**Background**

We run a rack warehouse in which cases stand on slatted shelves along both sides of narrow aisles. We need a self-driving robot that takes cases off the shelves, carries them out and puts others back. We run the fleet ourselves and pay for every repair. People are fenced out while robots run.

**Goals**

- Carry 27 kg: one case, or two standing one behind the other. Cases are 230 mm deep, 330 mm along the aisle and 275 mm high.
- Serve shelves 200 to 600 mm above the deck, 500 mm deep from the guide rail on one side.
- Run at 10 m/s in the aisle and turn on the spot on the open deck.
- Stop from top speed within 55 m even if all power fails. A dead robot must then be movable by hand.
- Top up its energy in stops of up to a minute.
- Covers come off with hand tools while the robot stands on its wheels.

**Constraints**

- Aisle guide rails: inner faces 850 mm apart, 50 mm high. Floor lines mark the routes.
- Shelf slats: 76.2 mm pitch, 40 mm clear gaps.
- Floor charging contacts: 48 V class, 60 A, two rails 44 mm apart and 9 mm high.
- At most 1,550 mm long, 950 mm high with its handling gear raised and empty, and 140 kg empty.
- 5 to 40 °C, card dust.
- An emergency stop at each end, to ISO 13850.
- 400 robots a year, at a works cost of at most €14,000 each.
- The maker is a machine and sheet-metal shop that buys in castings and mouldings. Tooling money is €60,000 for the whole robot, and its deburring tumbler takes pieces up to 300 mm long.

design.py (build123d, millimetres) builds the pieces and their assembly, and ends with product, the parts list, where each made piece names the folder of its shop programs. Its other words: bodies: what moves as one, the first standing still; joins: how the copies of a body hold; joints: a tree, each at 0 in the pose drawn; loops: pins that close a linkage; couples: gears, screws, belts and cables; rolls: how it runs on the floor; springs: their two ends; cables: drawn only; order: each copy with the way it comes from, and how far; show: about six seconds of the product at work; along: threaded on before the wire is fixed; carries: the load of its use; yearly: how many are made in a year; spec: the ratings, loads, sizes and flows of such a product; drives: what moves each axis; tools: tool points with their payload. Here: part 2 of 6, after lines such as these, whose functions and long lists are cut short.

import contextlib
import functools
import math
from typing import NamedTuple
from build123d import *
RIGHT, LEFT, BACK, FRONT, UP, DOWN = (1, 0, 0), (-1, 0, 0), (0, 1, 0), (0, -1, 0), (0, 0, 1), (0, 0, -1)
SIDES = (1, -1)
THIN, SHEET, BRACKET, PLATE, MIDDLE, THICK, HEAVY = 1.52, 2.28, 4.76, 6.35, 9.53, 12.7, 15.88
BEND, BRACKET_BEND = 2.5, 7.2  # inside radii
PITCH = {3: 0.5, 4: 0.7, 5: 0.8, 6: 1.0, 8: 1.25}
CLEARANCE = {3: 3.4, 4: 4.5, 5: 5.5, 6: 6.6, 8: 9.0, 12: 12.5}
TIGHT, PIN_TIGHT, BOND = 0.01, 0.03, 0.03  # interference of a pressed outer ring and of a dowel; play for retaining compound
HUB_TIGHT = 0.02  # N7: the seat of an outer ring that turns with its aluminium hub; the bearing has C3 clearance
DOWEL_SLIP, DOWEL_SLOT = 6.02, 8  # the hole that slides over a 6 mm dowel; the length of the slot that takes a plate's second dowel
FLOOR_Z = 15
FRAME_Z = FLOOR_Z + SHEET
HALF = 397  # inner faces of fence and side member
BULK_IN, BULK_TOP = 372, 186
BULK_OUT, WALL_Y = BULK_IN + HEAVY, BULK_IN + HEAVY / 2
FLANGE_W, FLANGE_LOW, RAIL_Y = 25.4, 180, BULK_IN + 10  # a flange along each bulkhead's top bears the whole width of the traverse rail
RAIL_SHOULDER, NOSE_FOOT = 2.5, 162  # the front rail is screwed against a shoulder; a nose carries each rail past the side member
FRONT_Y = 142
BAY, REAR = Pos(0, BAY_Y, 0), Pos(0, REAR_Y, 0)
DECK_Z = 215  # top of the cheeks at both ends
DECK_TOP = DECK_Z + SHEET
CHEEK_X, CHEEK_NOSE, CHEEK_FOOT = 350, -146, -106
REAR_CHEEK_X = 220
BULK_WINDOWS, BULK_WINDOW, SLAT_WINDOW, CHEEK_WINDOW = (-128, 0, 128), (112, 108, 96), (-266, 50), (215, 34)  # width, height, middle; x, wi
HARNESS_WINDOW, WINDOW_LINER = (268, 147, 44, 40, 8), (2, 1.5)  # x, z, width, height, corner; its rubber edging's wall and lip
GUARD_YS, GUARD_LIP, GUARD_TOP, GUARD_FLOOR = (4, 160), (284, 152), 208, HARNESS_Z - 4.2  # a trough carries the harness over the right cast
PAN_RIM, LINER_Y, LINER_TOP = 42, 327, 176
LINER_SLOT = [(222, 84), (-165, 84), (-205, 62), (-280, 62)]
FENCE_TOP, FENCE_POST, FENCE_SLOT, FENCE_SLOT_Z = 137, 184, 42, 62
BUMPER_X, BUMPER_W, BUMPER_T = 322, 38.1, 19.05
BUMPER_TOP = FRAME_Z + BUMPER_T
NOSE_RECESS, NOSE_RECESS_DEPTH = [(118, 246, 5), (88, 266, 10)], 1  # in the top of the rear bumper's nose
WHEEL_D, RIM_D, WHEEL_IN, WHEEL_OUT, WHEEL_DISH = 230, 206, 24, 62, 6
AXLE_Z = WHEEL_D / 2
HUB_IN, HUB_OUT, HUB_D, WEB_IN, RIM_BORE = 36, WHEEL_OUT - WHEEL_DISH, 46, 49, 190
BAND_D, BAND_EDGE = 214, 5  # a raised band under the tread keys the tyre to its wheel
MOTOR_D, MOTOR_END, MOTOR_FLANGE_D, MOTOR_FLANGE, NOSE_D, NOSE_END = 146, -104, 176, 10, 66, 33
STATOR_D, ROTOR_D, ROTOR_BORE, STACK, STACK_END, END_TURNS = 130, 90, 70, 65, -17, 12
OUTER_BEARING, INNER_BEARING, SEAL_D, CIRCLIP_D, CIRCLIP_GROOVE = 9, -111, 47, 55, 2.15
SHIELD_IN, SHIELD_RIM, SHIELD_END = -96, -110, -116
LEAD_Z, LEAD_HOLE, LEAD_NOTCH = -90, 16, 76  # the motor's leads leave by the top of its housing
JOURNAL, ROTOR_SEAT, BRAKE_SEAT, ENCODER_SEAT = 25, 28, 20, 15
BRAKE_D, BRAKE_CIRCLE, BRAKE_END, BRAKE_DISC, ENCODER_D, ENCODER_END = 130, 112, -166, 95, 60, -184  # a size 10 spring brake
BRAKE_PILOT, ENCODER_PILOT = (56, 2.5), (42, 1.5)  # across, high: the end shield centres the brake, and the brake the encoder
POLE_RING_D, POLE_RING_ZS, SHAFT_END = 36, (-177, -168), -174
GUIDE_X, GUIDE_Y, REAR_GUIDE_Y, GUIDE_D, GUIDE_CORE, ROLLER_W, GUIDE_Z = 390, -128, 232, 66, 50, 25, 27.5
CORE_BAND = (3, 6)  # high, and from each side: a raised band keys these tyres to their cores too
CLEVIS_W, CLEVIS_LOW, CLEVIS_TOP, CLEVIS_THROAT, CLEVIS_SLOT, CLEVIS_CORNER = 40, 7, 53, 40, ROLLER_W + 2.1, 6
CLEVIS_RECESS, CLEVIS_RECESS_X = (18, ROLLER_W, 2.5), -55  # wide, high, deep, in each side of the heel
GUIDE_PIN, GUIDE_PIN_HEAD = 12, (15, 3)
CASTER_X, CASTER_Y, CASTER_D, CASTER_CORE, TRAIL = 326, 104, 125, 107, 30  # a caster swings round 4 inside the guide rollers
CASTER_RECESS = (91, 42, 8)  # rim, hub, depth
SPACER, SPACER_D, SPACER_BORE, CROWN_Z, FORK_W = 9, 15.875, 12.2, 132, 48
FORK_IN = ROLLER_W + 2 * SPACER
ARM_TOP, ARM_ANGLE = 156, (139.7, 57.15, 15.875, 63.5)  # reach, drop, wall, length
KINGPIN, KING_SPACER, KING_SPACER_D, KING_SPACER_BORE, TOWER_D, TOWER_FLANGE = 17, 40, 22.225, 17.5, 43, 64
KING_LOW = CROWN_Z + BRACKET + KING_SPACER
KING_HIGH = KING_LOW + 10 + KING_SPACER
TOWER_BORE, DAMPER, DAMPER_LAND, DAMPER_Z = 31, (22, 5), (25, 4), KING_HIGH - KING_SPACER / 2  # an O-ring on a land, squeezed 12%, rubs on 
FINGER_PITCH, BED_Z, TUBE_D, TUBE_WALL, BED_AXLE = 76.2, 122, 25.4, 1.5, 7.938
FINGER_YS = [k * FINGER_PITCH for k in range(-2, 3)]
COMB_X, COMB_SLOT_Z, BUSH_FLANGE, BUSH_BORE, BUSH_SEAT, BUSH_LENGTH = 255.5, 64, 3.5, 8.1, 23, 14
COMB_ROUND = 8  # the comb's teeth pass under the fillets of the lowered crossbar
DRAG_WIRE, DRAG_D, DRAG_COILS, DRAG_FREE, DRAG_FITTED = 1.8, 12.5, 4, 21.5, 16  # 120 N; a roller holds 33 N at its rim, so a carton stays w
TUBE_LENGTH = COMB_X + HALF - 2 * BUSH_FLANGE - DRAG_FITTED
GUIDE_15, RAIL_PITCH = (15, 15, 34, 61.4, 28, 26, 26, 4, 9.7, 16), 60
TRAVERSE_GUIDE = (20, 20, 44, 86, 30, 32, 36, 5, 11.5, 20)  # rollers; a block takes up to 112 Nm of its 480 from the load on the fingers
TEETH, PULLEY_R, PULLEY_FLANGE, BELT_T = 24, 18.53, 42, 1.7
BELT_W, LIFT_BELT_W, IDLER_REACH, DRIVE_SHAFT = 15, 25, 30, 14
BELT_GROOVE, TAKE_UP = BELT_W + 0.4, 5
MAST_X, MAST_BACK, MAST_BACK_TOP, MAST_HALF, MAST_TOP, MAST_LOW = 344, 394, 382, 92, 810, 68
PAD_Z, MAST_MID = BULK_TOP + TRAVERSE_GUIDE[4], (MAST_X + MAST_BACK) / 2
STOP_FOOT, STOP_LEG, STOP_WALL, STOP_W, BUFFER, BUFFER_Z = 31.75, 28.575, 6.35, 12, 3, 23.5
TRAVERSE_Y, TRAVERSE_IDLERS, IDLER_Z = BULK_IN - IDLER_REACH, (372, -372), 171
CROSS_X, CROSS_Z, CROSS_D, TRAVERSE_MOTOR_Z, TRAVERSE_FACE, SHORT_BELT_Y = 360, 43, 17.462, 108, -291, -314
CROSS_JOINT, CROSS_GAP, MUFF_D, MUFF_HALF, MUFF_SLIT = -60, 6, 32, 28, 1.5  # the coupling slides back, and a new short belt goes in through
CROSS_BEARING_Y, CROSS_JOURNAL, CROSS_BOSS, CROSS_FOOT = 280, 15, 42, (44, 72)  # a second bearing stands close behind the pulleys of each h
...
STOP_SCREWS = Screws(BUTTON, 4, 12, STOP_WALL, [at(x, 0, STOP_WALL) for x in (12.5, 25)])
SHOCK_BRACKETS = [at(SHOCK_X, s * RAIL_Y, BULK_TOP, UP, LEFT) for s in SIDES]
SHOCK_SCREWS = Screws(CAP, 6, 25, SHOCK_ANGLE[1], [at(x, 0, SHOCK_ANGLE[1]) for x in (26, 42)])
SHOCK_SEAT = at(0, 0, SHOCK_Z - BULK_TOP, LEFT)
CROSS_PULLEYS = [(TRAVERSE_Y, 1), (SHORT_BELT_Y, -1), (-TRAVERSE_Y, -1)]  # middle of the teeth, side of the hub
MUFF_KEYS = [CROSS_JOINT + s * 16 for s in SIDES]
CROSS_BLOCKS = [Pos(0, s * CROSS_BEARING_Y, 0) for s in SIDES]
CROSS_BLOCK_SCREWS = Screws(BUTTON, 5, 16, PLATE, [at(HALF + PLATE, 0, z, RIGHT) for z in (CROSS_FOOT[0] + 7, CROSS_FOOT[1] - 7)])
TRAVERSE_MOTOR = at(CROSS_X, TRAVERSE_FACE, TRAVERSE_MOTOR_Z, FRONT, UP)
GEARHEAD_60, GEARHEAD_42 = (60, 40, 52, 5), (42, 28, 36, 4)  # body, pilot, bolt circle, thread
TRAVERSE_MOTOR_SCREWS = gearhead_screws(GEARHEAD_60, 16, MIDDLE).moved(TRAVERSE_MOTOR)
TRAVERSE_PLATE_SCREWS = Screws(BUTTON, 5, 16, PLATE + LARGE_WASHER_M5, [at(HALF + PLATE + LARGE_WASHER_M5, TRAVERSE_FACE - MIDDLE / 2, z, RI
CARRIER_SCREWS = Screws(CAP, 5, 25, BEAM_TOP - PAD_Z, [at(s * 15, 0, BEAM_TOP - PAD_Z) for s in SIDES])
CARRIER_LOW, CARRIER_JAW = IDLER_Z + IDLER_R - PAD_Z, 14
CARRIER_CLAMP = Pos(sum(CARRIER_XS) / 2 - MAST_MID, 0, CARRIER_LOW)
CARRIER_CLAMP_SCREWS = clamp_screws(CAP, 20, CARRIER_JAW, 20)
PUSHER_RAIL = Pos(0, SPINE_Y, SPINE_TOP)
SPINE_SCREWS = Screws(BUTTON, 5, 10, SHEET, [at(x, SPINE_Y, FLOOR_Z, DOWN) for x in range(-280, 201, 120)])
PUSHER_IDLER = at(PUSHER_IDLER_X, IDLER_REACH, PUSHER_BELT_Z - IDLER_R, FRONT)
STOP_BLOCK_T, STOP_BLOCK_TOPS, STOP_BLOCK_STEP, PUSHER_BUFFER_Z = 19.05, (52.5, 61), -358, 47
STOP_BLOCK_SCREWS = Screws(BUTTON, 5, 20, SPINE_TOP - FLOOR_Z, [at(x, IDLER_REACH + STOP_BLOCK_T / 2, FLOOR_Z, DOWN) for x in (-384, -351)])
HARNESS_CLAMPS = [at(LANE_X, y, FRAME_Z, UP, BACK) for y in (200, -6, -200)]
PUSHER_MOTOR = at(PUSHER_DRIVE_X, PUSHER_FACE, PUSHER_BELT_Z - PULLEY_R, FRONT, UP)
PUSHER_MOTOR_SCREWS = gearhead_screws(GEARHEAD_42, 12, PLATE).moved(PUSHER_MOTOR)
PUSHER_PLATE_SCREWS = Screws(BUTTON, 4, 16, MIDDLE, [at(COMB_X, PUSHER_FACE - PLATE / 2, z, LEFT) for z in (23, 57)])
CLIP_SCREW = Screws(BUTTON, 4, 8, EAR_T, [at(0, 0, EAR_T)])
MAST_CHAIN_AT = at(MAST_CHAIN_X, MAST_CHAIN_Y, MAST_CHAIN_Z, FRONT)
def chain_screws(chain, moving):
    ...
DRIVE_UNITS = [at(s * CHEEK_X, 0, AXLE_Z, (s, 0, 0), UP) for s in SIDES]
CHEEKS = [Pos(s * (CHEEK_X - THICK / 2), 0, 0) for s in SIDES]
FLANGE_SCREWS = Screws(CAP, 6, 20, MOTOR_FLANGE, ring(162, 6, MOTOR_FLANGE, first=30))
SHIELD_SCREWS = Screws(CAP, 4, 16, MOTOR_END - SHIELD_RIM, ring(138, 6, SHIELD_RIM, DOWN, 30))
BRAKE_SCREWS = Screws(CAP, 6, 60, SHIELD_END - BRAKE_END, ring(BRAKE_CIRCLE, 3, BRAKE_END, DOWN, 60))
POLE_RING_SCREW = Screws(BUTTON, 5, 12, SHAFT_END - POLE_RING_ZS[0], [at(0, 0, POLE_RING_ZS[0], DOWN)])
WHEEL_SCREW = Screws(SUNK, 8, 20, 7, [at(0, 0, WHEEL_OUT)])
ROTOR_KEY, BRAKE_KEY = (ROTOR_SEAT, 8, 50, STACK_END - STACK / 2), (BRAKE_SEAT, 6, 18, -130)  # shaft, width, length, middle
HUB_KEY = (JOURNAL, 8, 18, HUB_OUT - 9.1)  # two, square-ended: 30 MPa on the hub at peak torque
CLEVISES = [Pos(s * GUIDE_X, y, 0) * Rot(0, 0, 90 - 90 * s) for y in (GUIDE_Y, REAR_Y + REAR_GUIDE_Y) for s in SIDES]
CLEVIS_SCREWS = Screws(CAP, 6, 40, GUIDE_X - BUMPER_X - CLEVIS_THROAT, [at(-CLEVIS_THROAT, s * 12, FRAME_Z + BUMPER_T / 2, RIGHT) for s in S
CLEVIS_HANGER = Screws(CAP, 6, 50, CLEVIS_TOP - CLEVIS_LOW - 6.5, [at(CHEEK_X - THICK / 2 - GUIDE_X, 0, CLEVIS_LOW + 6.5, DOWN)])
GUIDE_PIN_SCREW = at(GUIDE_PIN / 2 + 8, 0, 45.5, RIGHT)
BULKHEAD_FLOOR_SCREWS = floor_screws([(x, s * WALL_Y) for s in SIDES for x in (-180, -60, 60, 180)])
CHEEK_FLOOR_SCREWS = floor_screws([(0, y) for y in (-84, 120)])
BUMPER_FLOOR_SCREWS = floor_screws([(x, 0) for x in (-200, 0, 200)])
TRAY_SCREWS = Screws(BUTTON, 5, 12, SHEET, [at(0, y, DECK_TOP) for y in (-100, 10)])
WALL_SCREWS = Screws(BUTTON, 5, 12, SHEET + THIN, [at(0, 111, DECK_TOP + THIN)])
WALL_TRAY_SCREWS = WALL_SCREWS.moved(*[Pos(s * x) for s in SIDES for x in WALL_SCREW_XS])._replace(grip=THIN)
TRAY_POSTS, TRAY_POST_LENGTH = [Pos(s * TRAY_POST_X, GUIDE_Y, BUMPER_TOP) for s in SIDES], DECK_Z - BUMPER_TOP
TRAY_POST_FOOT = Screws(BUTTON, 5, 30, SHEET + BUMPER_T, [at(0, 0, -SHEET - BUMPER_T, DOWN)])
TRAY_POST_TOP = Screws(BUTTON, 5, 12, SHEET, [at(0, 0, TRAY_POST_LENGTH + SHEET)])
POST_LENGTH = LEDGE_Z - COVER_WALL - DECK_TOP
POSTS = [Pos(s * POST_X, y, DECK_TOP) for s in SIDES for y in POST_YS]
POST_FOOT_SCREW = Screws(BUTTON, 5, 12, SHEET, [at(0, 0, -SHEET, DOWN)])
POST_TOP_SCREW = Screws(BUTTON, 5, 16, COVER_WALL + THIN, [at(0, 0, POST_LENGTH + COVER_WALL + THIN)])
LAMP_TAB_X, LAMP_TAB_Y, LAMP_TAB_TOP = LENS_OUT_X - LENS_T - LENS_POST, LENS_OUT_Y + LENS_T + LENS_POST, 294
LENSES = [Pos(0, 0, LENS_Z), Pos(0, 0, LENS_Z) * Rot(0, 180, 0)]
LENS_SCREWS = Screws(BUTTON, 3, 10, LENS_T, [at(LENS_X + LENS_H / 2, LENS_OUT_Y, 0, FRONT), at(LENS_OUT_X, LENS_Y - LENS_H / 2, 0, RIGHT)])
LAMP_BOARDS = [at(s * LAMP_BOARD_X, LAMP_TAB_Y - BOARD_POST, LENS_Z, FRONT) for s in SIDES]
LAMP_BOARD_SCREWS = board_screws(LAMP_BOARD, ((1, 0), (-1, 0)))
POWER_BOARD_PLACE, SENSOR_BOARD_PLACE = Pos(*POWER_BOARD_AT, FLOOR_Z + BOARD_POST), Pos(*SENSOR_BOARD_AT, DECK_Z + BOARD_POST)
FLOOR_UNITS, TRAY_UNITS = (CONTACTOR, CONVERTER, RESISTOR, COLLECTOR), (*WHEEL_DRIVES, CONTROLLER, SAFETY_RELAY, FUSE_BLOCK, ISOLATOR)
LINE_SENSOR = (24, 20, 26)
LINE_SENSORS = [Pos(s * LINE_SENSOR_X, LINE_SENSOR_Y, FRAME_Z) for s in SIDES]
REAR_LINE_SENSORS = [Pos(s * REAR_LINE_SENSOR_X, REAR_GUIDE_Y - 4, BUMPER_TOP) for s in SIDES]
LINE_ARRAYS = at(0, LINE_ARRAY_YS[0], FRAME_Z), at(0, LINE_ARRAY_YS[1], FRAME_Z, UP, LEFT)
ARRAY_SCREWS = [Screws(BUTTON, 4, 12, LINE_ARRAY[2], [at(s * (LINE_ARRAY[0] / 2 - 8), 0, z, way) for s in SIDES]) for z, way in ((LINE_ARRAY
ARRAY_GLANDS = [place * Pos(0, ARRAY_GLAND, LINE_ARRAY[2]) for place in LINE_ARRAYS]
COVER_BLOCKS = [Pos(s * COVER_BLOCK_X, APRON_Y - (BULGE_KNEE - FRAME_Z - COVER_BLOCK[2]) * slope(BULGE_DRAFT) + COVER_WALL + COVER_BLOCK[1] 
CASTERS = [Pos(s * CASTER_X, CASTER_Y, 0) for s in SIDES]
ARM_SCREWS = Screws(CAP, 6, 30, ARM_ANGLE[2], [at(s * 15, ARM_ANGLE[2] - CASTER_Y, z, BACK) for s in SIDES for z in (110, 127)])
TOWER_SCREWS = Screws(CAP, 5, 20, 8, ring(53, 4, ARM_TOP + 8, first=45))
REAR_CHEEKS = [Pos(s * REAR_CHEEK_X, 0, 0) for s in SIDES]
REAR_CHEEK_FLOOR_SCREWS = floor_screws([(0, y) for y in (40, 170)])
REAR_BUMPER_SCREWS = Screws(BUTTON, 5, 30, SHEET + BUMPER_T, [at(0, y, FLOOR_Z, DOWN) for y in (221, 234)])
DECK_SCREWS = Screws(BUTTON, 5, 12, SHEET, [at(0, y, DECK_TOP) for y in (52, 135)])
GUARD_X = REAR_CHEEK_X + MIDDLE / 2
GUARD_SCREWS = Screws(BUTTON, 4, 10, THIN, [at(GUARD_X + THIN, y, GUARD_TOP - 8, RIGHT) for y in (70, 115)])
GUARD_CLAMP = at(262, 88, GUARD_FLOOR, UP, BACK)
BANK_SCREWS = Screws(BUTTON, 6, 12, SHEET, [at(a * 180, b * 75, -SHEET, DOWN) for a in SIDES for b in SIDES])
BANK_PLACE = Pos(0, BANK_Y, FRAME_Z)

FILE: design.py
BOX_PLATE_SCREWS = Screws(BUTTON, 4, 10, SHEET, [at(x, BOX_YS[1] - PLATE / 2, DECK_Z, DOWN) for x in (140, 190, 288)])
HOOD_SCREWS = Screws(BUTTON, 4, 10, THIN, [at(x, BOX_YS[1] - PLATE / 2, z, way) for x, way in zip(BOX_XS, (LEFT, RIGHT)) for z in (260, 400)])
AXIS_DRIVES = [at(x, BOX_YS[1] - PLATE, AXIS_DRIVE_Z, FRONT, UP) for x in AXIS_DRIVE_XS]
DECK_CLAMP = Pos(96, MAST_CHAIN_Y, DECK_TOP)
BEACON = Pos(148, BOX_YS[0] + 18, BOX_TOP)
TAIL_ROOF = Pos(0, TAIL_EDGE, TAIL_TOP) * Rot(-COVER_DRAFT, 0, 0)
TAIL_SCREWS = Screws(BUTTON, 4, 10, COVER_WALL, [TAIL_ROOF * at(s * (DECK_TAB_XS[0] + 20), 26, 0) for s in SIDES])
REAR_BLOCKS = [Pos(s * REAR_BLOCK_X, TAIL_FACE - COVER_WALL - COVER_BLOCK[1] / 2, BUMPER_TOP) for s in SIDES]
TAIL_SLOPE = math.degrees(math.atan2(TAIL_FACE - TAIL_FACE_TOP, TAIL_TOP - TAIL_KNEE))


def on_tail(x, z, depth=0):
    """A place on the sloping face of the caster-end cover."""
    return Pos(x, TAIL_FACE - (z - TAIL_KNEE) * slope(TAIL_SLOPE), z) * Rot(TAIL_SLOPE, 0, 0) * at(0, -depth, 0, BACK, LEFT)


REAR_CONTROLS = [on_tail(REAR_CONTROL_X, z, REAR_WELL_DEPTH) for z in REAR_CONTROL_ZS]
SHIELD_AXIS = Pos(0, SHIELD_Y, SHIELD_LOW) * Rot(SHIELD_LEAN, 0, 0)
BAY_FROM_REAR, REAR_FROM_BAY = Pos(0, BULK_OUT, 0), Pos(0, -BULK_OUT, 0)


def unit_screws(units, z):
    return Screws(BUTTON, 4, 8, EAR_T, [place for u in units for place in ear_screws(u.size).moved(Pos(u.x, u.y, z)).places])


# ---------------------------------------------------------------- frame

def bulkhead_side(shoulder=0):
    start, end = TRAVERSE_RAIL_XS
    raised = [(end, BULK_TOP + shoulder), (start + 12, BULK_TOP + shoulder), (start, BULK_TOP, 8)] if shoulder else [(end, BULK_TOP)]
    return [(-HALF, FRAME_Z), (HALF, FRAME_Z), (HALF, NOSE_FOOT + 4, 8), (end, FLANGE_LOW - 2), *raised, (-HALF, BULK_TOP)]


def bulkhead(s):
    """A wall of the bay, with the traverse rail's seat along its top; s is 1 at the caster end."""
    mine, inward, outward = lambda p: p.Y * s > 0, (0, -s, 0), (0, s, 0)
    face, rail_edge = end_plane(s * WALL_Y + HEAVY / 2), RAIL_Y + TRAVERSE_GUIDE[0] / 2
    with BuildPart() as part:
        extrude(outline(end_plane(s * BULK_IN), bulkhead_side()), amount=FLANGE_W, dir=outward)
        if s < 0:
            extrude(outline(end_plane(-rail_edge), bulkhead_side(RAIL_SHOULDER)), amount=BULK_IN + FLANGE_W - rail_edge, dir=outward)
        block((-HALF - 1, TRAVERSE_RAIL_XS[1] + 1), (s * BULK_OUT, s * (BULK_IN + FLANGE_W + 1)), (0, FLANGE_LOW), Mode.SUBTRACT)
        cut(windows(face, [(x, BULK_WINDOW[2]) for x in BULK_WINDOWS], *BULK_WINDOW[:2], 16), HEAVY)
        cut(windows(face, [(SLAT_WINDOW[0], BULK_WINDOW[2])], SLAT_WINDOW[1], BULK_WINDOW[1], 16), HEAVY)
        cut(windows(face, [HARNESS_WINDOW[:2]], *HARNESS_WINDOW[2:]), HEAVY)
        cut(windows(face, [(TRAVERSE_IDLERS[1], IDLER_Z)], 17, 9, 4.5), HEAVY)  # the idler slides here to tension the belt
        seat = [at(CROSS_X, s * BULK_IN, CROSS_Z, inward)]
        hole(seat, 24, FLANGE_W)
        hole(seat, 28, 8.2, "bore")  # 6001 bearing
        lead_in(seat, 28)
        hole([at(TRAVERSE_IDLERS[0], s * BULK_IN, IDLER_Z, inward)], CLEARANCE[8], HEAVY)
        hole([END_DOWELS[a, s] for a in SIDES], 6 - PIN_TIGHT, 19, "ream", True, PLATE, pilot=5.8, bottom=19.5)
        lead_in([END_DOWELS[a, s] * Pos(0, 0, -PLATE) for a in SIDES], 6 - PIN_TIGHT)
        clear(COMB_SCREWS.where(mine), LINER_POST_FOOT.moved(*LINER_POSTS).where(mine), REAR_CHEEK_SCREWS if s > 0 else CHEEK_SCREWS)
        tap(END_SCREWS.where(mine), BULKHEAD_FLOOR_SCREWS.where(mine), SHOCK_SCREWS.moved(*SHOCK_BRACKETS).where(mine))
        tap(rail_screws(TRAVERSE_GUIDE, TRAVERSE_RAIL_XS).moved(*TRAVERSE_RAILS).where(mine), EYE_SCREWS.moved(*SLAT_EYES).where(mine))
        if s > 0:
            tap(ARM_SCREWS.moved(*CASTERS).moved(BAY_FROM_REAR), through=HEAVY)
            tap(HOME_SCREWS.moved(HOME_SWITCHES[0], *LIMIT_SWITCHES), CLIP_SCREW.moved(*SWITCH_CLIPS))
        else:
            cut(windows(face, [(CHEEK_WINDOW[0], BULK_WINDOW[2])], CHEEK_WINDOW[1], BULK_WINDOW[1], 16), HEAVY)
            hole(CHEEK_DOWELS, 6 - PIN_TIGHT, HEAVY, "ream")
            lead_in(CHEEK_DOWELS, 6 - PIN_TIGHT)
    return part.part


def make_front_bulkhead():
    return bulkhead(-1)


def make_rear_bulkhead():
    return bulkhead(1)


def end_dowel_seats(a, face):
    """A side plate is placed by a hole at the drive end; a slot at the caster end only keeps it level."""
    hole([END_DOWELS[a, -1]], DOWEL_SLIP, PLATE, "ream")
    cut(windows(face, [(WALL_Y, END_DOWEL_Z)], DOWEL_SLOT, DOWEL_SLIP, DOWEL_SLIP / 2), PLATE)


def make_fence():
    """Stands 15 over the bed: the pusher squares a carton against it, and the fingers lift it over."""
    open_side = lambda p: p.X < 0
    face = Plane.YZ.offset(-HALF - PLATE)
    with BuildPart() as part:
        extrude(outline(face, mirrored([(BULK_OUT, FLOOR_Z), (BULK_OUT, FENCE_POST, 4), (LINER_Y, FENCE_POST, 4), (LINER_Y, FENCE_TOP, 6)])), amount=PLATE)
        cut(windows(face, [(y, FENCE_TOP) for y in FINGER_YS], FENCE_SLOT, 2 * (FENCE_TOP - FENCE_SLOT_Z), 5), PLATE)
        cut(windows(face, [(s * (BULK_IN - EYE[1] / 2 - 1), SLAT_EYE_Z) for s in SIDES], 18, 28, 3), PLATE)
        clear(END_SCREWS.where(open_side), PAN_SCREWS.where(open_side), BED_SCREWS)
        end_dowel_seats(-1, face)
    return part.part


def make_side_member():
    closed_side = lambda p: p.X > 0
    face = Plane.YZ.offset(HALF)
    with BuildPart() as part:
        extrude(outline(face, mirrored([(BULK_OUT, FLOOR_Z), (BULK_OUT, NOSE_FOOT - 1, 3), (BULK_IN - 1, NOSE_FOOT - 1, 2), (BULK_IN - 1, FENCE_POST, 4)])), amount=PLATE)
        for k in range(-3, 4):  # truss windows
            base, apex = (62, 132) if k % 2 else (132, 62)
            cut(outline(face, [(72 * k - 56, base), (72 * k + 56, base), (72 * k, apex)], radius=7), PLATE)
        clear(END_SCREWS.where(closed_side), PAN_SCREWS.where(closed_side), CROSS_BLOCK_SCREWS.moved(*CROSS_BLOCKS))
        end_dowel_seats(1, face)
        slots = [(place.position.Y, place.position.Z) for place in TRAVERSE_PLATE_SCREWS.places]
        cut(windows(face, slots, 6.5, 6.5 + TAKE_UP, 3.25), PLATE)  # the motor slides up to tension the short belt
    return part.part


def make_bay_pan():
    with BuildPart() as part:
        section = strip(end_plane(0), [(-HALF, PAN_RIM), (-HALF, FLOOR_Z), (HALF, FLOOR_Z), (HALF, PAN_RIM)], SHEET, BEND)
        extrude(section, amount=BULK_IN - 0.5, both=True)
        cut(windows(Plane.XY.offset(FLOOR_Z), [(x, y) for x in (-265, -75, 115) for y in (-160, 194)], 166, 220, 20), SHEET)
        clinch_holes(PAN_SCREWS, ear_screws(HARNESS_CLAMP[0]).moved(*HARNESS_CLAMPS))
        standoff_holes(HOME_SCREWS.moved(HOME_SWITCHES[1]), HOME_POST)
        clear(SPINE_SCREWS, COMB_FOOT_SCREWS, LINER_SCREWS)
        clear(STOP_BLOCK_SCREWS, depth=SHEET)
    return part.part


def liner(s):
    """The sheet that keeps cartons off the traverse belt; three posts back its top edge."""
    path = [(s * LINER_Y, LINER_TOP), (s * LINER_Y, FRAME_Z), (s * (LINER_Y + 26), FRAME_Z)][::s]
    with BuildPart() as part:
        extrude(strip(Plane.YZ.offset(-390), path, THIN, BEND), amount=390 + COMB_X - 1)
        cut(strip(end_plane(s * LINER_Y + 5), LINER_SLOT, 18, 12), 10)
        clinch_holes(LINER_SCREWS.where(lambda p: p.Y * s > 0), t=THIN)
        clear(LINER_POST_TOP.moved(*LINER_POSTS).where(lambda p: p.Y * s > 0))
    return part.part


def make_front_liner():
    return liner(-1)


def make_rear_liner():
    return liner(1)


def make_liner_post():
    with BuildPart() as part:
        rod(POST_D, 0, LINER_POST_LENGTH)
        tap(LINER_POST_FOOT, LINER_POST_TOP)
    return part.part


def make_roller_comb():
    """Its ends are milled to length: it holds the bulkheads apart."""
    face = Plane.YZ.offset(COMB_X)
    with BuildPart() as part:
        block((COMB_X, COMB_X + MIDDLE), (-BULK_IN, BULK_IN), (FRAME_Z, BED_Z))
        cut(windows(face, [(y, BED_Z) for y in FINGER_YS], FINGER_PITCH - TUBE_D, 2 * (BED_Z - COMB_SLOT_Z), 5), MIDDLE)
        fillet(part.edges().filter_by(Axis.X).group_by(Axis.Z)[-1].sort_by(Axis.Y)[1:-1], COMB_ROUND)
        cut(windows(face, [(0, COMB_SLOT_Z + 4), (0, FRAME_Z)], 22, 28, 4), MIDDLE)  # pusher belt
        cut(windows(face, [(s * TRAVERSE_Y, 43) for s in SIDES], 22, 20, 4), MIDDLE)  # traverse belts
        cut(windows(face, [(s * 265, 76) for s in SIDES], 96, 56, 12), MIDDLE)
        hole([at(COMB_X, -100, 45, LEFT)], 12, MIDDLE)
        clear(PUSHER_PLATE_SCREWS, BED_COMB_SCREWS)
        tap(COMB_SCREWS, COMB_FOOT_SCREWS)
    return part.part


def make_drive_cheek():
    face = Plane.YZ.offset(-THICK / 2)
    home = CHEEKS[0].inverse()
    with BuildPart() as part:
        extrude(outline(face, [(CHEEK_FOOT, FRAME_Z), (FRONT_Y, FRAME_Z), (FRONT_Y, FLANGE_LOW - 1), (COVER_BACK, FLANGE_LOW - 1, 8), (COVER_BACK, DECK_Z), (-122, DECK_Z, 10),
                               (CHEEK_NOSE, 130, 10), (CHEEK_NOSE, CLEVIS_TOP), (CHEEK_FOOT + 8, CLEVIS_TOP, 5), (CHEEK_FOOT + 8, 35, 5)]), amount=THICK)
        hole([at(THICK / 2, 0, AXLE_Z + LEAD_NOTCH, RIGHT)], LEAD_HOLE, THICK)  # lets the motor's leads through
        hole([at(THICK / 2, 0, AXLE_Z, RIGHT)], MOTOR_D, THICK, "circle")
        lead_in([at(s * THICK / 2, 0, AXLE_Z, (s, 0, 0)) for s in SIDES], MOTOR_D)
        dowels = [home * BAY * place * Rot(180, 0, 0) for place in CHEEK_DOWELS[:2]]
        hole(dowels, DOWEL_SLIP, 13, "ream", True, pilot=5.8, bottom=13.5)
        lead_in(dowels, DOWEL_SLIP)
        tap(FLANGE_SCREWS.moved(home * DRIVE_UNITS[0]), through=THICK)
        tap(CHEEK_SCREWS.where(lambda p: p.X > 0).moved(home * BAY), CHEEK_FLOOR_SCREWS, TRAY_SCREWS, WALL_SCREWS, CLEVIS_HANGER.moved(home * CLEVISES[0]))
    return part.part


def make_rear_cheek():
    face = Plane.YZ.offset(-MIDDLE / 2)
    heel = REAR_GUIDE_Y - BUMPER_W / 2 - 0.5
    with BuildPart() as part:
        extrude(outline(face, [(0, FRAME_Z), (heel, FRAME_Z), (heel, BUMPER_TOP), (241, BUMPER_TOP), (241, 64, 6), (150, DECK_Z, 10), (DECK_YS[0], DECK_Z),
                               (DECK_YS[0], FLANGE_LOW - 1, 5), (0, FLANGE_LOW - 1)]), amount=MIDDLE)
        cut(outline(face, [(32, 46), (208, 46), (126, 186), (32, 186)], radius=14), MIDDLE)
        tap(REAR_CHEEK_SCREWS.where(lambda p: p.X > 0).moved(REAR_CHEEKS[0].inverse() * REAR_FROM_BAY), REAR_CHEEK_FLOOR_SCREWS, REAR_BUMPER_SCREWS, DECK_SCREWS)
        tap(GUARD_SCREWS.moved(REAR_CHEEKS[0].inverse()), through=MIDDLE)
    return part.part


def make_harness_guard():
    (front, back), (lip, high), low = GUARD_YS, GUARD_LIP, GUARD_FLOOR - THIN
    with BuildPart() as part:
        extrude(strip(end_plane(back), [(GUARD_X, GUARD_TOP), (GUARD_X, low), (lip, low), (lip, high)], THIN, BEND), amount=back - front)
        for edge, top in ((front, 60), (back, 125)):
            cut(outline(Plane.YZ.offset(GUARD_X), [(edge, high), (top, GUARD_TOP), (edge, GUARD_TOP)]), THIN)
        clear(GUARD_SCREWS)
        clinch_holes(ear_screws(CABLE_CLAMP[0]).moved(GUARD_CLAMP), t=THIN)
    return part.part


def make_drive_floor():
    face = Plane.XY.offset(FLOOR_Z)
    with BuildPart() as part:
        extrude(outline(face, mirrored([(268, -201, 6), (292, -188, 6), (BUMPER_X - 1, -148, 6), (BUMPER_X - 1, CHEEK_FOOT, 3), (CHEEK_X, CHEEK_FOOT), (CHEEK_X, FRONT_Y + HEAVY)])), amount=SHEET)
        clear(BULKHEAD_FLOOR_SCREWS.where(lambda p: p.Y < 0).moved(BAY), CHEEK_FLOOR_SCREWS.moved(*CHEEKS), BUMPER_FLOOR_SCREWS.moved(Pos(0, GUIDE_Y)))
        clear(TRAY_POST_FOOT.moved(*TRAY_POSTS), depth=SHEET)
        clinch_holes(unit_screws(FLOOR_UNITS, FRAME_Z), ear_screws(LINE_SENSOR).moved(*LINE_SENSORS), ARRAY_SCREWS[0].moved(LINE_ARRAYS[0]))
        standoff_holes(board_screws(POWER_BOARD).moved(POWER_BOARD_PLACE), BOARD_POST)
        hole(LINE_SENSORS, 16, SHEET)
        cut(windows(face, [(COLLECTOR.x + x, COLLECTOR.y) for x, _ in COLLECTOR.sockets], SHOE[0] + 3, SHOE[1] + 3, 2), SHEET)
        cut(windows(face, [(0, LINE_ARRAY_YS[0])], ARRAY_WINDOW[0] + 6, ARRAY_WINDOW[1] + 6, 5), SHEET)
        hole(COVER_BLOCKS, PEG_D, SHEET)
    return part.part


def make_rear_floor():
    with BuildPart() as part:
        extrude(outline(Plane.XY.offset(FLOOR_Z), mirrored([(REAR_CHEEK_X + 10, -HEAVY), (REAR_CHEEK_X + 10, REAR_GUIDE_Y + 16), (88, REAR_GUIDE_Y + 16), (88, REAR_GUIDE_Y - 4)]), radius=4), amount=SHEET)
        cut(windows(Plane.XY.offset(FLOOR_Z), [(s * 82, BANK_Y) for s in SIDES], 140, 130, 20), SHEET)
        clear(BULKHEAD_FLOOR_SCREWS.where(lambda p: p.Y > 0).moved(REAR_FROM_BAY), REAR_CHEEK_FLOOR_SCREWS.moved(*REAR_CHEEKS), BANK_SCREWS.moved(BANK_PLACE))
        clear(REAR_BUMPER_SCREWS.moved(*REAR_CHEEKS), depth=SHEET)
        hole(REAR_LINE_SENSORS, 16, SHEET, start=BUMPER_T)
    return part.part


def make_front_bumper():
    with BuildPart() as part:
        block((-BUMPER_X, BUMPER_X), (-BUMPER_W / 2, BUMPER_W / 2), (FRAME_Z, BUMPER_TOP))
        hole([at(s * x, 0, BUMPER_TOP) for s in SIDES for x in (32, 66, 100, 168, 232, 266)], 25, BUMPER_T)
        clear(TRAY_POST_FOOT.moved(*TRAY_POSTS).moved(Pos(0, -GUIDE_Y)), start=SHEET)
        tap(CLEVIS_SCREWS.moved(*CLEVISES[:2]).moved(Pos(0, -GUIDE_Y)), BUMPER_FLOOR_SCREWS)
    return part.part

def make_rear_bumper():
    inner, outer, face = REAR_GUIDE_Y - BUMPER_W / 2, REAR_GUIDE_Y + BUMPER_W / 2, Plane.XY.offset(FRAME_Z)
    with BuildPart() as part:
        extrude(outline(face, mirrored([(BUMPER_X, inner), (BUMPER_X, outer), (140, outer, 30), (90, outer + 30, 30)])), amount=BUMPER_T)
        cut(windows(face, [(0, LINE_ARRAY_YS[1])], LINE_ARRAY[0] + 1, LINE_ARRAY[1] + 1, 5.5), LINE_ARRAY[2])  # the line array lies flush in it
        cut(outline(face.offset(BUMPER_T - NOSE_RECESS_DEPTH), mirrored(NOSE_RECESS)), NOSE_RECESS_DEPTH)
        tap(CLEVIS_SCREWS.moved(*CLEVISES[2:]).moved(REAR.inverse()), ear_screws(LINE_SENSOR).moved(*REAR_LINE_SENSORS), ARRAY_SCREWS[1].moved(LINE_ARRAYS[1]))
        clear(REAR_BUMPER_SCREWS.moved(*REAR_CHEEKS), start=SHEET)
        hole(REAR_LINE_SENSORS, 16, BUMPER_T)
        hole([ARRAY_GLANDS[1] * Rot(180, 0, 0)], 9, BUMPER_T - LINE_ARRAY[2])
        hole(REAR_BLOCKS, 8 - PIN_TIGHT, BUMPER_T, "ream")
        lead_in(REAR_BLOCKS, 8 - PIN_TIGHT)
    return part.part


def make_tray():
    """Carries the drives and the controller; its four tabs are the lamps' reflectors."""
    nose = LAMP_TAB_Y + 10
    with BuildPart() as part:
        block((-CHEEK_X, CHEEK_X), (nose, COVER_BACK), (DECK_Z, DECK_TOP))
        front_tab = [(LAMP_TAB_Y - SHEET, LAMP_TAB_TOP), (LAMP_TAB_Y - SHEET, DECK_Z), (nose, DECK_Z)]
        for x in (LENS_X - 4, -CHEEK_X):
            extrude(strip(Plane.YZ.offset(x), front_tab, SHEET, BEND), amount=CHEEK_X - LENS_X + 4)
        side_tabs = mirrored([(-LAMP_TAB_X - SHEET, LAMP_TAB_TOP), (-LAMP_TAB_X - SHEET, DECK_Z)])
        extrude(strip(end_plane(LENS_Y + 10), side_tabs, SHEET, BEND), amount=LENS_Y + 10 - nose)
        extrude(windows(Plane.XY.offset(DECK_Z), [(s * TRAY_POST_X, GUIDE_Y + 12) for s in SIDES], 36, 40, 6), amount=SHEET)
        clear(TRAY_SCREWS.moved(*CHEEKS), POST_FOOT_SCREW.moved(*POSTS), TRAY_POST_TOP.moved(*TRAY_POSTS))
        clear(WALL_SCREWS.moved(*CHEEKS), start=THIN)
        clinch_holes(unit_screws(TRAY_UNITS, DECK_TOP), WALL_TRAY_SCREWS)
        standoff_holes(board_screws(SENSOR_BOARD).moved(SENSOR_BOARD_PLACE), BOARD_POST)
        standoff_holes(LAMP_BOARD_SCREWS.moved(*LAMP_BOARDS), BOARD_POST)
        standoff_holes(LENS_SCREWS.moved(*LENSES), LENS_POST)
        hole(LAMP_BOARDS, SMALL_GROMMET, SHEET, start=BOARD_POST - SHEET)
        hole([at(x, y, DECK_TOP) for x, y in TRAY_HOLES], GROMMET, SHEET)
    return part.part


def make_back_wall():
    with BuildPart() as part:
        path = [(102, DECK_TOP), (COVER_BACK, DECK_TOP), (COVER_BACK, COVER_TOP - COVER_WALL - 2)]
        extrude(strip(Plane.YZ, path, THIN, BEND), amount=CHEEK_X, both=True)
        clear(WALL_SCREWS.moved(*CHEEKS), WALL_TRAY_SCREWS, depth=THIN)
    return part.part


def make_cover_post():
    with BuildPart() as part:
        rod(POST_D, 0, POST_LENGTH)
        tap(POST_FOOT_SCREW, POST_TOP_SCREW)
    return part.part


def make_tray_post():
    with BuildPart() as part:
        rod(POST_D, 0, TRAY_POST_LENGTH)
        tap(TRAY_POST_FOOT, TRAY_POST_TOP)
    return part.part


def make_rear_deck():
    """The floor under the mast's cable chain, and the shelf for the drive box; two tabs carry the cover."""
    under = [(TAIL_ROOF * Pos(0, y, -COVER_WALL)).position for y in (DECK_YS[1] + 12 - TAIL_EDGE, 14)]
    tab = [(DECK_YS[1], DECK_Z), (under[0].Y, DECK_Z), *[(p.Y, p.Z) for p in under]]
    with BuildPart() as part:
        extrude(outline(Plane.XY.offset(DECK_Z), [(DECK_XS[0], DECK_YS[0], 4), (DECK_XS[1], DECK_YS[0], 4), (DECK_XS[1], DECK_YS[1], 4), (-REAR_CHEEK_X - 12, DECK_YS[1], 4),
                                                  (-REAR_CHEEK_X - 12, 56, 6), (DECK_XS[0], 56, 4)]), amount=SHEET)
        cut(windows(Plane.XY.offset(DECK_Z), [(sum(DECK_NOTCH[:2]) / 2, DECK_YS[1])], DECK_NOTCH[1] - DECK_NOTCH[0], 2 * (DECK_YS[1] - DECK_NOTCH[2]), 6), SHEET)  # room for a socket on the bank's terminals
        for x in (DECK_TAB_XS[0], -DECK_TAB_XS[1]):
            extrude(strip(Plane.YZ.offset(x), tab, SHEET, BEND), amount=DECK_TAB_XS[1] - DECK_TAB_XS[0])
        clear(DECK_SCREWS.moved(*REAR_CHEEKS), BOX_PLATE_SCREWS)
        clinch_holes(TAIL_SCREWS, unit_screws([MAIN_FUSE, IO_BLOCK], DECK_TOP), chain_screws(MAST_CHAIN, False).moved(MAST_CHAIN_AT), ear_screws(CABLE_CLAMP[0]).moved(DECK_CLAMP))
        hole([at(x, y, DECK_TOP) for x, y in DECK_HOLES], GROMMET, SHEET)
    return part.part


def make_drive_box_plate():
    """Back of the drive box, and the heat sink of the three axis drives."""
    with BuildPart() as part:
        extrude(outline(end_plane(BOX_YS[1]), [(BOX_XS[0] + THIN, DECK_TOP), (BOX_XS[1] - THIN, DECK_TOP), (BOX_XS[1] - THIN, BOX_TOP - 2, 4), (BOX_XS[0] + THIN, BOX_TOP - 2, 4)]), amount=PLATE)
        tap(BOX_PLATE_SCREWS, HOOD_SCREWS)
        tap(ear_screws(AXIS_DRIVE).moved(*AXIS_DRIVES), through=PLATE)
    return part.part


def make_drive_box_hood():
    (left, right), (front, back), low, eaves = BOX_XS, BOX_YS, DECK_TOP + 0.5, BOX_TOP - 7
    with BuildPart() as part:
        extrude(strip(Plane.XY.offset(low), [(left, back + 2.5), (left, front), (right, front), (right, back + 2.5)], THIN, BEND), amount=eaves - low)
        extrude(strip(Plane.YZ.offset(left + 6), [(back, BOX_TOP), (front, BOX_TOP), (front, eaves)], THIN, BEND), amount=right - left - 12)
        cut(windows(end_plane(front + THIN), [(x, 399) for x in range(188, 285, 12)], 6, 14, 3), THIN)
        cut(windows(end_plane(front + THIN), [(155, low)], 48, 40, 6), THIN)  # cables to the chain
        clear(HOOD_SCREWS)
        hole([BEACON], CLEARANCE[12], THIN)
    return part.part


# ---------------------------------------------------------------- drive units

def make_motor_housing():
    with BuildPart() as part:
        turned([(MOTOR_D - 0.06, MOTOR_END, 0.8), (MOTOR_D - 0.06, 0), (MOTOR_FLANGE_D, 0, 0.5), (MOTOR_FLANGE_D, MOTOR_FLANGE, 0.5), (NOSE_D, MOTOR_FLANGE), (NOSE_D, NOSE_END, 1)],
               [(STATOR_D, MOTOR_END, 0.5), (STATOR_D, STACK_END), (STATOR_D - 6, STACK_END), (STATOR_D - 6, 2), (52, 2, 0.8), (52, OUTER_BEARING - CIRCLIP_GROOVE), (CIRCLIP_D, OUTER_BEARING - CIRCLIP_GROOVE),
                (CIRCLIP_D, OUTER_BEARING), (52, OUTER_BEARING), (52, OUTER_BEARING + 15), (SEAL_D, OUTER_BEARING + 15), (SEAL_D, NOSE_END, 0.8)])  # 6205 seat, DIN 472 groove
        hole([at(MOTOR_D / 2, 0, LEAD_Z, RIGHT)], LEAD_HOLE, (MOTOR_D - STATOR_D) / 2 + 1)
        clear(FLANGE_SCREWS)
        tap(SHIELD_SCREWS)
    return part.part


def make_end_shield():
    pilot, nose = BRAKE_PILOT[0] - 0.04, SHIELD_END - BRAKE_PILOT[1]
    with BuildPart() as part:
        turned([(pilot, nose, 0.5), (pilot, SHIELD_END), (BRAKE_D - 4, SHIELD_END, 0.5), (BRAKE_D - 4, SHIELD_RIM), (MOTOR_D - 0.5, SHIELD_RIM, 0.5), (MOTOR_D - 0.5, MOTOR_END), (STATOR_D - 0.04, MOTOR_END),
                (STATOR_D - 0.04, SHIELD_IN, 0.8)], [(46, nose, 0.5), (46, INNER_BEARING - 0.5), (52, INNER_BEARING - 0.5), (52, SHIELD_IN, 0.8)])  # floating 6205 seat
        clear(SHIELD_SCREWS)
        tap(BRAKE_SCREWS)
    return part.part


def make_wheel_shaft():
    collar = STACK_END + 3
    with BuildPart() as part:
        turned([(ENCODER_SEAT - 0.03, SHAFT_END, 0.5), (ENCODER_SEAT - 0.03, POLE_RING_ZS[1]), (BRAKE_SEAT, POLE_RING_ZS[1], 0.5), (BRAKE_SEAT, INNER_BEARING - 1), (JOURNAL, INNER_BEARING - 1, 0.8), (JOURNAL, SHIELD_IN),
                (ROTOR_SEAT + 0.04, SHIELD_IN, 0.5), (ROTOR_SEAT + 0.04, collar), (31, collar), (31, OUTER_BEARING), (JOURNAL, OUTER_BEARING), (JOURNAL, OUTER_BEARING + 15),
                (JOURNAL - 0.03, OUTER_BEARING + 15), (JOURNAL - 0.03, HUB_OUT - 1, 0.8)])
        keyway(*ROTOR_KEY)
        keyway(*BRAKE_KEY)
        for side in SIDES:  # these run out at the shaft's end
            keyway(*HUB_KEY[:2], HUB_KEY[2] + 10, HUB_KEY[3] + 0.9, side)
        tap(WHEEL_SCREW, POLE_RING_SCREW)
    return part.part


def make_rotor_hub():
    low, high = STACK_END - STACK, STACK_END + 3
    with BuildPart() as part:
        turned([(ROTOR_BORE - 0.06, low, 0.8), (ROTOR_BORE - 0.06, STACK_END), (ROTOR_BORE + 5, STACK_END), (ROTOR_BORE + 5, high)], [(ROTOR_SEAT, low, 0.5), (ROTOR_SEAT, high, 0.6)])
        key_slot(ROTOR_SEAT, 8, low, high)
        hole(ring(50, 6, high, first=30), 12, high - low)
    return part.part


def make_seal_sleeve():
    with BuildPart() as part:
        turned([(32, OUTER_BEARING + 15, 0.8), (32, HUB_IN, 0.5)], [(JOURNAL + 0.02, OUTER_BEARING + 15, 0.5), (JOURNAL + 0.02, HUB_IN, 0.5)])
    return part.part


WHEEL_RIM = [(RIM_D, WHEEL_IN), (RIM_D, WHEEL_IN + BAND_EDGE), (BAND_D, WHEEL_IN + BAND_EDGE), (BAND_D, WHEEL_OUT - BAND_EDGE), (RIM_D, WHEEL_OUT - BAND_EDGE), (RIM_D, WHEEL_OUT)]


def make_wheel():
    with BuildPart() as part:
        turned(WHEEL_RIM, [(RIM_BORE, WHEEL_IN, 1), (RIM_BORE, HUB_IN), (JOURNAL, HUB_IN, 0.5), (JOURNAL, HUB_OUT), (60, HUB_OUT), (RIM_D - 10, WHEEL_OUT)])
        with BuildSketch(Plane.XY.offset(HUB_IN)):  # pocket behind the web
            Circle(RIM_BORE / 2)
            Circle(HUB_D / 2, mode=Mode.SUBTRACT)
        extrude(amount=WEB_IN - HUB_IN, mode=Mode.SUBTRACT)
        key_slot(*HUB_KEY[:2], HUB_IN, HUB_OUT, both=True)
    return part.part


def make_hub_cap():
    with BuildPart() as part:
        turned([(56, HUB_OUT), (56, WHEEL_OUT, 1.5)], [(CLEARANCE[8], HUB_OUT), (CLEARANCE[8], WHEEL_OUT - 4.46), (17.92, WHEEL_OUT)])  # ISO 10642 M8 seat
    return part.part


def tyre(d, rim, edge):
    """rim is the outside of its core, as (diameter, z) from the low end up."""
    with BuildPart() as part:
        revolve(outline(Plane.XZ, [(d / 2, rim[0][1], edge), (d / 2, rim[-1][1], edge), *[(core / 2, z) for core, z in rim[::-1]]]), Axis.Z)
    return part.part


def make_drive_tyre():
    return tyre(WHEEL_D, WHEEL_RIM, 6)


# ---------------------------------------------------------------- guide rollers and casters

def core_rim(d):
    (high, edge), h = CORE_BAND, ROLLER_W / 2
    return [(d - 2 * high, -h), (d - 2 * high, edge - h), (d, edge - h), (d, h - edge), (d - 2 * high, h - edge), (d - 2 * high, h)]


def roller_core(d, recess=None):
    """A hub for two 6001 bearings; the rib between them keeps their spacer in line for the axle."""
    h, seat, rib = ROLLER_W / 2, 28 - HUB_TIGHT, SPACER_D + 1.6
    with BuildPart() as part:
        turned(core_rim(d), [(seat, -h, 0.5), (seat, 8 - h), (24.5, 8 - h), (24.5, 9 - h), (rib, 9 - h), (rib, h - 9), (24.5, h - 9), (24.5, h - 8), (seat, h - 8), (seat, h, 0.5)])
        if recess:
            for s in SIDES:
                with BuildSketch(Plane.XY.offset(s * h)):
                    Circle(recess[0] / 2)
                    Circle(recess[1] / 2, mode=Mode.SUBTRACT)
                extrude(amount=-s * recess[2], mode=Mode.SUBTRACT)
    return part.part


def make_guide_core():
    return roller_core(GUIDE_CORE)


def make_caster_core():
    return roller_core(CASTER_CORE, CASTER_RECESS)


def make_guide_tyre():
    return tyre(GUIDE_D, core_rim(GUIDE_CORE), 7)


def make_caster_tyre():
    return tyre(CASTER_D, core_rim(CASTER_CORE), 6)


def make_bearing_spacer():
    with BuildPart() as part:
        sleeve(SPACER_D, SPACER_BORE, 0, SPACER)
    return part.part


def make_guide_clevis():
    heel, h = BUMPER_X - GUIDE_X, CLEVIS_W / 2
    with BuildPart() as part:
        with BuildSketch(Plane.XY.offset(CLEVIS_LOW)):
            Circle(h)
            Rectangle(-heel, CLEVIS_W, align=(Align.MAX, Align.CENTER))
        extrude(amount=CLEVIS_TOP - CLEVIS_LOW)
        cut(windows(end_plane(h), [(0, GUIDE_Z)], 2 * CLEVIS_THROAT, CLEVIS_SLOT, CLEVIS_CORNER), CLEVIS_W)
        for s in SIDES:
            cut(windows(end_plane(s * h), [(CLEVIS_RECESS_X, GUIDE_Z)], *CLEVIS_RECESS[:2], 3), s * CLEVIS_RECESS[2])
        top = [at(0, 0, CLEVIS_TOP)]
        hole(top, GUIDE_PIN, CLEVIS_TOP - CLEVIS_LOW, "ream")
        hole(top, GUIDE_PIN_HEAD[0] + 1, GUIDE_PIN_HEAD[1], "counterbore")
        lead_in(top, GUIDE_PIN_HEAD[0] + 1)
        hole([at(h, 0, GUIDE_PIN_SCREW.position.Z, RIGHT)], 4, h - GUIDE_PIN / 2 + 0.5, "tap", pilot=4 - PITCH[4])
        clear(CLEVIS_SCREWS)
        hole(CLEVIS_HANGER.places, CLEARANCE[6], CLEVIS_TOP - CLEVIS_LOW, start=-6.5)
        hole(CLEVIS_HANGER.places, 11, 6.5, "counterbore", start=-6.5)
    return part.part


def make_guide_pin():
    """A slip fit: with its set screw out it is drawn up by the thread in its head, and the roller comes free."""
    d, (head, high) = GUIDE_PIN - 0.03, GUIDE_PIN_HEAD
    with BuildPart() as part:
        turned([(d, CLEVIS_LOW + 0.5, 1.5), (d, CLEVIS_TOP - high), (head, CLEVIS_TOP - high), (head, CLEVIS_TOP, 0.5)])
        tap(Screws(CAP, 5, 8, 0, [at(0, 0, CLEVIS_TOP)]))
    return part.part


def make_caster_bracket():
    reach, drop, wall, length = ARM_ANGLE
    with BuildPart() as part:
        block((-length / 2, length / 2), (-CASTER_Y, reach - CASTER_Y), (ARM_TOP - wall, ARM_TOP))
        block((-length / 2, length / 2), (-CASTER_Y, wall - CASTER_Y), (ARM_TOP - drop, ARM_TOP))
        hole([at(0, 0, ARM_TOP)], TOWER_D, wall, "bore")
        lead_in([at(0, 0, ARM_TOP)], TOWER_D)
        tap(TOWER_SCREWS, through=wall)
        clear(ARM_SCREWS)
    return part.part


def make_caster_tower():
    foot, top, d, seat = ARM_TOP - 10, KING_HIGH + 10, TOWER_D - 0.06, 35 - TIGHT
    (neck, high), ledge = DAMPER_LAND, DAMPER_Z - DAMPER[1] / 2
    land = [(TOWER_BORE, ledge - high), (neck, ledge - high), (neck, ledge), (TOWER_BORE, ledge)]
    with BuildPart() as part:
        turned([(d, foot, 0.8), (d, ARM_TOP), (TOWER_FLANGE - 1, ARM_TOP), (TOWER_FLANGE - 1, ARM_TOP + 8, 0.5), (d - 1, ARM_TOP + 8), (d - 1, top, 0.8)],
               [(seat, foot, 0.5), (seat, KING_LOW + 10), (TOWER_BORE, KING_LOW + 10), *land, (TOWER_BORE, KING_HIGH), (seat, KING_HIGH), (seat, top, 0.5)])  # two 6003 seats
        clear(TOWER_SCREWS)
    return part.part


def make_kingpin():
    neck, top = KING_HIGH + 11, KING_HIGH + 24
    with BuildPart() as part:  # M16 x 1.5 at the top
        turned([(28, CROWN_Z - 4, 0.5), (28, CROWN_Z), (KINGPIN + 0.02, CROWN_Z), (KINGPIN + 0.02, CROWN_Z + BRACKET), (KINGPIN - 0.01, CROWN_Z + BRACKET), (KINGPIN - 0.01, neck - 2, 0.4),
                (14, neck - 2), (14, neck + 0.5), (16, neck + 0.5), (16, top, 1)])
    return part.part


def make_kingpin_spacer():
    with BuildPart() as part:
        turned([(KING_SPACER_D, 0, 0.8), (KING_SPACER_D, KING_SPACER, 0.8)], [(KING_SPACER_BORE, 0), (KING_SPACER_BORE, KING_SPACER)])
    return part.part


def make_fork_crown():
    with BuildPart() as part:
        block((-FORK_IN / 2, FORK_IN / 2), (-FORK_W / 2, FORK_W / 2), (CROWN_Z, CROWN_Z + BRACKET))
        seat = [at(0, 0, CROWN_Z, DOWN)]
        hole(seat, KINGPIN, BRACKET, "ream")
        lead_in(seat, KINGPIN)
    return part.part


def make_fork_leg():
    top, axle, h = CROWN_Z + BRACKET, CASTER_D / 2, FORK_W / 2
    with BuildPart() as part:
        side = [(h, top), (-h, top), (-h, 112, 10), (-TRAIL - 18, axle + 12, 20), (-TRAIL - 18, axle - 18, 16), (-TRAIL + 16, axle - 18, 16), (h, 112, 10)]
        extrude(outline(Plane.YZ, side), amount=BRACKET / 2, both=True)
        hole([at(BRACKET / 2, -TRAIL, axle, RIGHT)], CLEARANCE[12], BRACKET)
    return part.part


# ---------------------------------------------------------------- traverse, bed and pusher

def cross_shaft(s, shoulder, muff_seat):
    """One half of the shaft that turns both traverse belts; s is 1 at the caster end."""
    inner, outer = [s * (CROSS_BEARING_Y + k * BEARINGS["6002"][2] / 2) for k in (-1, 1)]
    joint = CROSS_JOINT + s * CROSS_GAP / 2
    with BuildPart() as part:
        turned([(DRIVE_SHAFT, joint, 0.5), (DRIVE_SHAFT, joint + s * muff_seat), (CROSS_D, joint + s * muff_seat), (CROSS_D, inner), (CROSS_JOURNAL, inner), (CROSS_JOURNAL, outer + s), (CROSS_JOURNAL - 0.2, outer + s),
                (CROSS_JOURNAL - 0.2, shoulder), (DRIVE_SHAFT, shoulder), (DRIVE_SHAFT, s * BULK_IN, 0.3), (12, s * BULK_IN), (12, s * (BULK_IN + 8), 0.5)][::s])
        keyway(DRIVE_SHAFT, 5, 20, MUFF_KEYS[s < 0])
        for y, side in CROSS_PULLEYS:
            if side == s:
                keyway(DRIVE_SHAFT, 5, 20, y + 4 * s)
    return part.part


def make_front_cross_shaft():
    return cross_shaft(-1, SHORT_BELT_Y + 10, 2 * MUFF_HALF + 1)


def make_rear_cross_shaft():
    return cross_shaft(1, TRAVERSE_Y - 10, MUFF_HALF - 2)


def make_bearing_block():
    """It finds its place on the shaft, and is then screwed to the side member; the 6002 bearing floats in it."""
    (low, high), r, seat = CROSS_FOOT, CROSS_BOSS / 2, [at(CROSS_X, -THICK / 2, CROSS_Z, FRONT)]
    side = [(CROSS_X - r, CROSS_Z - r, r - 1), (CROSS_X + r, CROSS_Z - r, 14), (CROSS_X + r, low, 6), (HALF, low), (HALF, high), (CROSS_X - r, high, 24)]
    with BuildPart() as part:
        extrude(outline(end_plane(THICK / 2), side), amount=THICK)
        hole(seat, BEARINGS["6002"][1], THICK, "bore")
        lead_in(seat, BEARINGS["6002"][1])
        tap(CROSS_BLOCK_SCREWS)
    return part.part


def make_traverse_motor_plate():
    with BuildPart() as part:
        extrude(outline(end_plane(TRAVERSE_FACE), [(CROSS_X - 32, 76, 6), (HALF, 76), (HALF, 144), (CROSS_X - 32, 144, 6)]), amount=MIDDLE)
        hole([TRAVERSE_MOTOR], GEARHEAD_60[1] + 0.3, MIDDLE, start=-MIDDLE)
        clear(TRAVERSE_MOTOR_SCREWS)
        tap(TRAVERSE_PLATE_SCREWS)
    return part.part


def make_belt_carrier():
    """Hangs on the beam's pin and takes the traverse belt in its groove."""
    (nose, heel), h = [x - MAST_MID for x in CARRIER_XS], (MAST_BACK - MAST_X) / 2
    with BuildPart() as part:
        extrude(outline(end_plane(CARRIER_W / 2), [(nose, CARRIER_LOW), (heel, CARRIER_LOW), (heel, -20, 5), (h, -20), (h, 0), (heel - 2, 0), (heel - 2, CARRIER_LOW + CARRIER_JAW, 5), (nose, CARRIER_LOW + CARRIER_JAW)]), amount=CARRIER_W)
        block((nose, heel), (-BELT_GROOVE / 2, BELT_GROOVE / 2), (CARRIER_LOW, CARRIER_LOW + BELT_T), Mode.SUBTRACT)
        hole([Pos()], DOWEL_SLIP, 20, "ream")
        tap(CARRIER_SCREWS)
        clear(CARRIER_CLAMP_SCREWS.moved(CARRIER_CLAMP))
    return part.part


def make_shock_bracket():
    leg, wall, length = SHOCK_ANGLE
    with BuildPart() as part:
        block((0, leg), (-length / 2, length / 2), (0, wall))
        block((0, wall), (-length / 2, length / 2), (0, leg))
        hole([SHOCK_SEAT], SHOCK_D + 0.5, wall)
        clear(SHOCK_SCREWS)
    return part.part


def make_stop_angle():
    """Ends the lift's stroke, and holds its drive's peak force at homing speed; the drive slows the arm ahead of it by its absolute encoder."""
    with BuildPart() as part:
        block((0, STOP_FOOT), (-STOP_W / 2, STOP_W / 2), (0, STOP_WALL))
        block((0, STOP_WALL), (-STOP_W / 2, STOP_W / 2), (0, STOP_LEG))
        clear(STOP_SCREWS)
    return part.part


def make_bed_tube():
    with BuildPart() as part:
        sleeve(TUBE_D, TUBE_D - 2 * TUBE_WALL, 0, TUBE_LENGTH)
        hole([at(0, 0, 0, DOWN), at(0, 0, TUBE_LENGTH)], BUSH_SEAT, BUSH_LENGTH + 2, "ream", True, pilot=BUSH_SEAT - 0.5, bottom=BUSH_LENGTH + 2.5)
    return part.part


def make_bed_bush():
    d = BUSH_SEAT + 0.1  # knurled
    with BuildPart() as part:
        turned([(TUBE_D - 0.4, -BUSH_FLANGE, 0.5), (TUBE_D - 0.4, 0), (d, 0), (d, BUSH_LENGTH, 1)], [(BUSH_BORE, -BUSH_FLANGE), (BUSH_BORE, BUSH_LENGTH)])
    return part.part


def make_bed_axle():
    with BuildPart() as part:
        rod(BED_AXLE, 0, HALF + COMB_X)
        tap(BED_SCREWS._replace(places=[at(0, 0, -PLATE, DOWN)]), BED_COMB_SCREWS._replace(places=[at(0, 0, HALF + COMB_X + MIDDLE)]))
    return part.part


def make_drag_spring():
    """Presses its roller's far bush against the fence."""
    with BuildPart() as part:
        sleeve(DRAG_D, DRAG_D - 2 * DRAG_WIRE, 0, DRAG_FITTED)
    return part.part

def make_spine():
    with BuildPart() as part:
        block(SPINE_XS, (SPINE_Y - SPINE[0] / 2, SPINE_Y + SPINE[0] / 2), (FRAME_Z, SPINE_TOP))
        tap(SPINE_SCREWS, rail_screws(GUIDE_15, PUSHER_RAIL_XS).moved(PUSHER_RAIL), through=SPINE[1])
        clear(STOP_BLOCK_SCREWS, start=SHEET)
    return part.part


def make_pusher_stop():
    """Ends the pusher's stroke; the belt's idler slides in its slot."""
    face, (low, high) = end_plane(IDLER_REACH + STOP_BLOCK_T), STOP_BLOCK_TOPS
    with BuildPart() as part:
        extrude(outline(face, [(SPINE_XS[0], SPINE_TOP), (PUSHER_STOP_X, SPINE_TOP), (PUSHER_STOP_X, low), (STOP_BLOCK_STEP, low, 5), (STOP_BLOCK_STEP, high, 2), (SPINE_XS[0], high, 2)]), amount=STOP_BLOCK_T)
        cut(windows(face, [(PUSHER_IDLER_X, PUSHER_IDLER.position.Z)], CLEARANCE[8] + TAKE_UP, CLEARANCE[8], CLEARANCE[8] / 2), STOP_BLOCK_T)
        tap(STOP_BLOCK_SCREWS)
    return part.part


def make_pusher_motor_plate():
    heel = COMB_X + MIDDLE
    with BuildPart() as part:
        extrude(outline(end_plane(PUSHER_FACE), [(heel, FRAME_Z + 0.5), (PUSHER_DRIVE_X + 23, FRAME_Z + 0.5, 4), (PUSHER_DRIVE_X + 23, COMB_SLOT_Z, 4), (heel, COMB_SLOT_Z)]), amount=PLATE)
        hole([PUSHER_MOTOR], GEARHEAD_42[1] + 0.3, PLATE, start=-PLATE)
        clear(PUSHER_MOTOR_SCREWS)
        tap(PUSHER_PLATE_SCREWS)
    return part.part
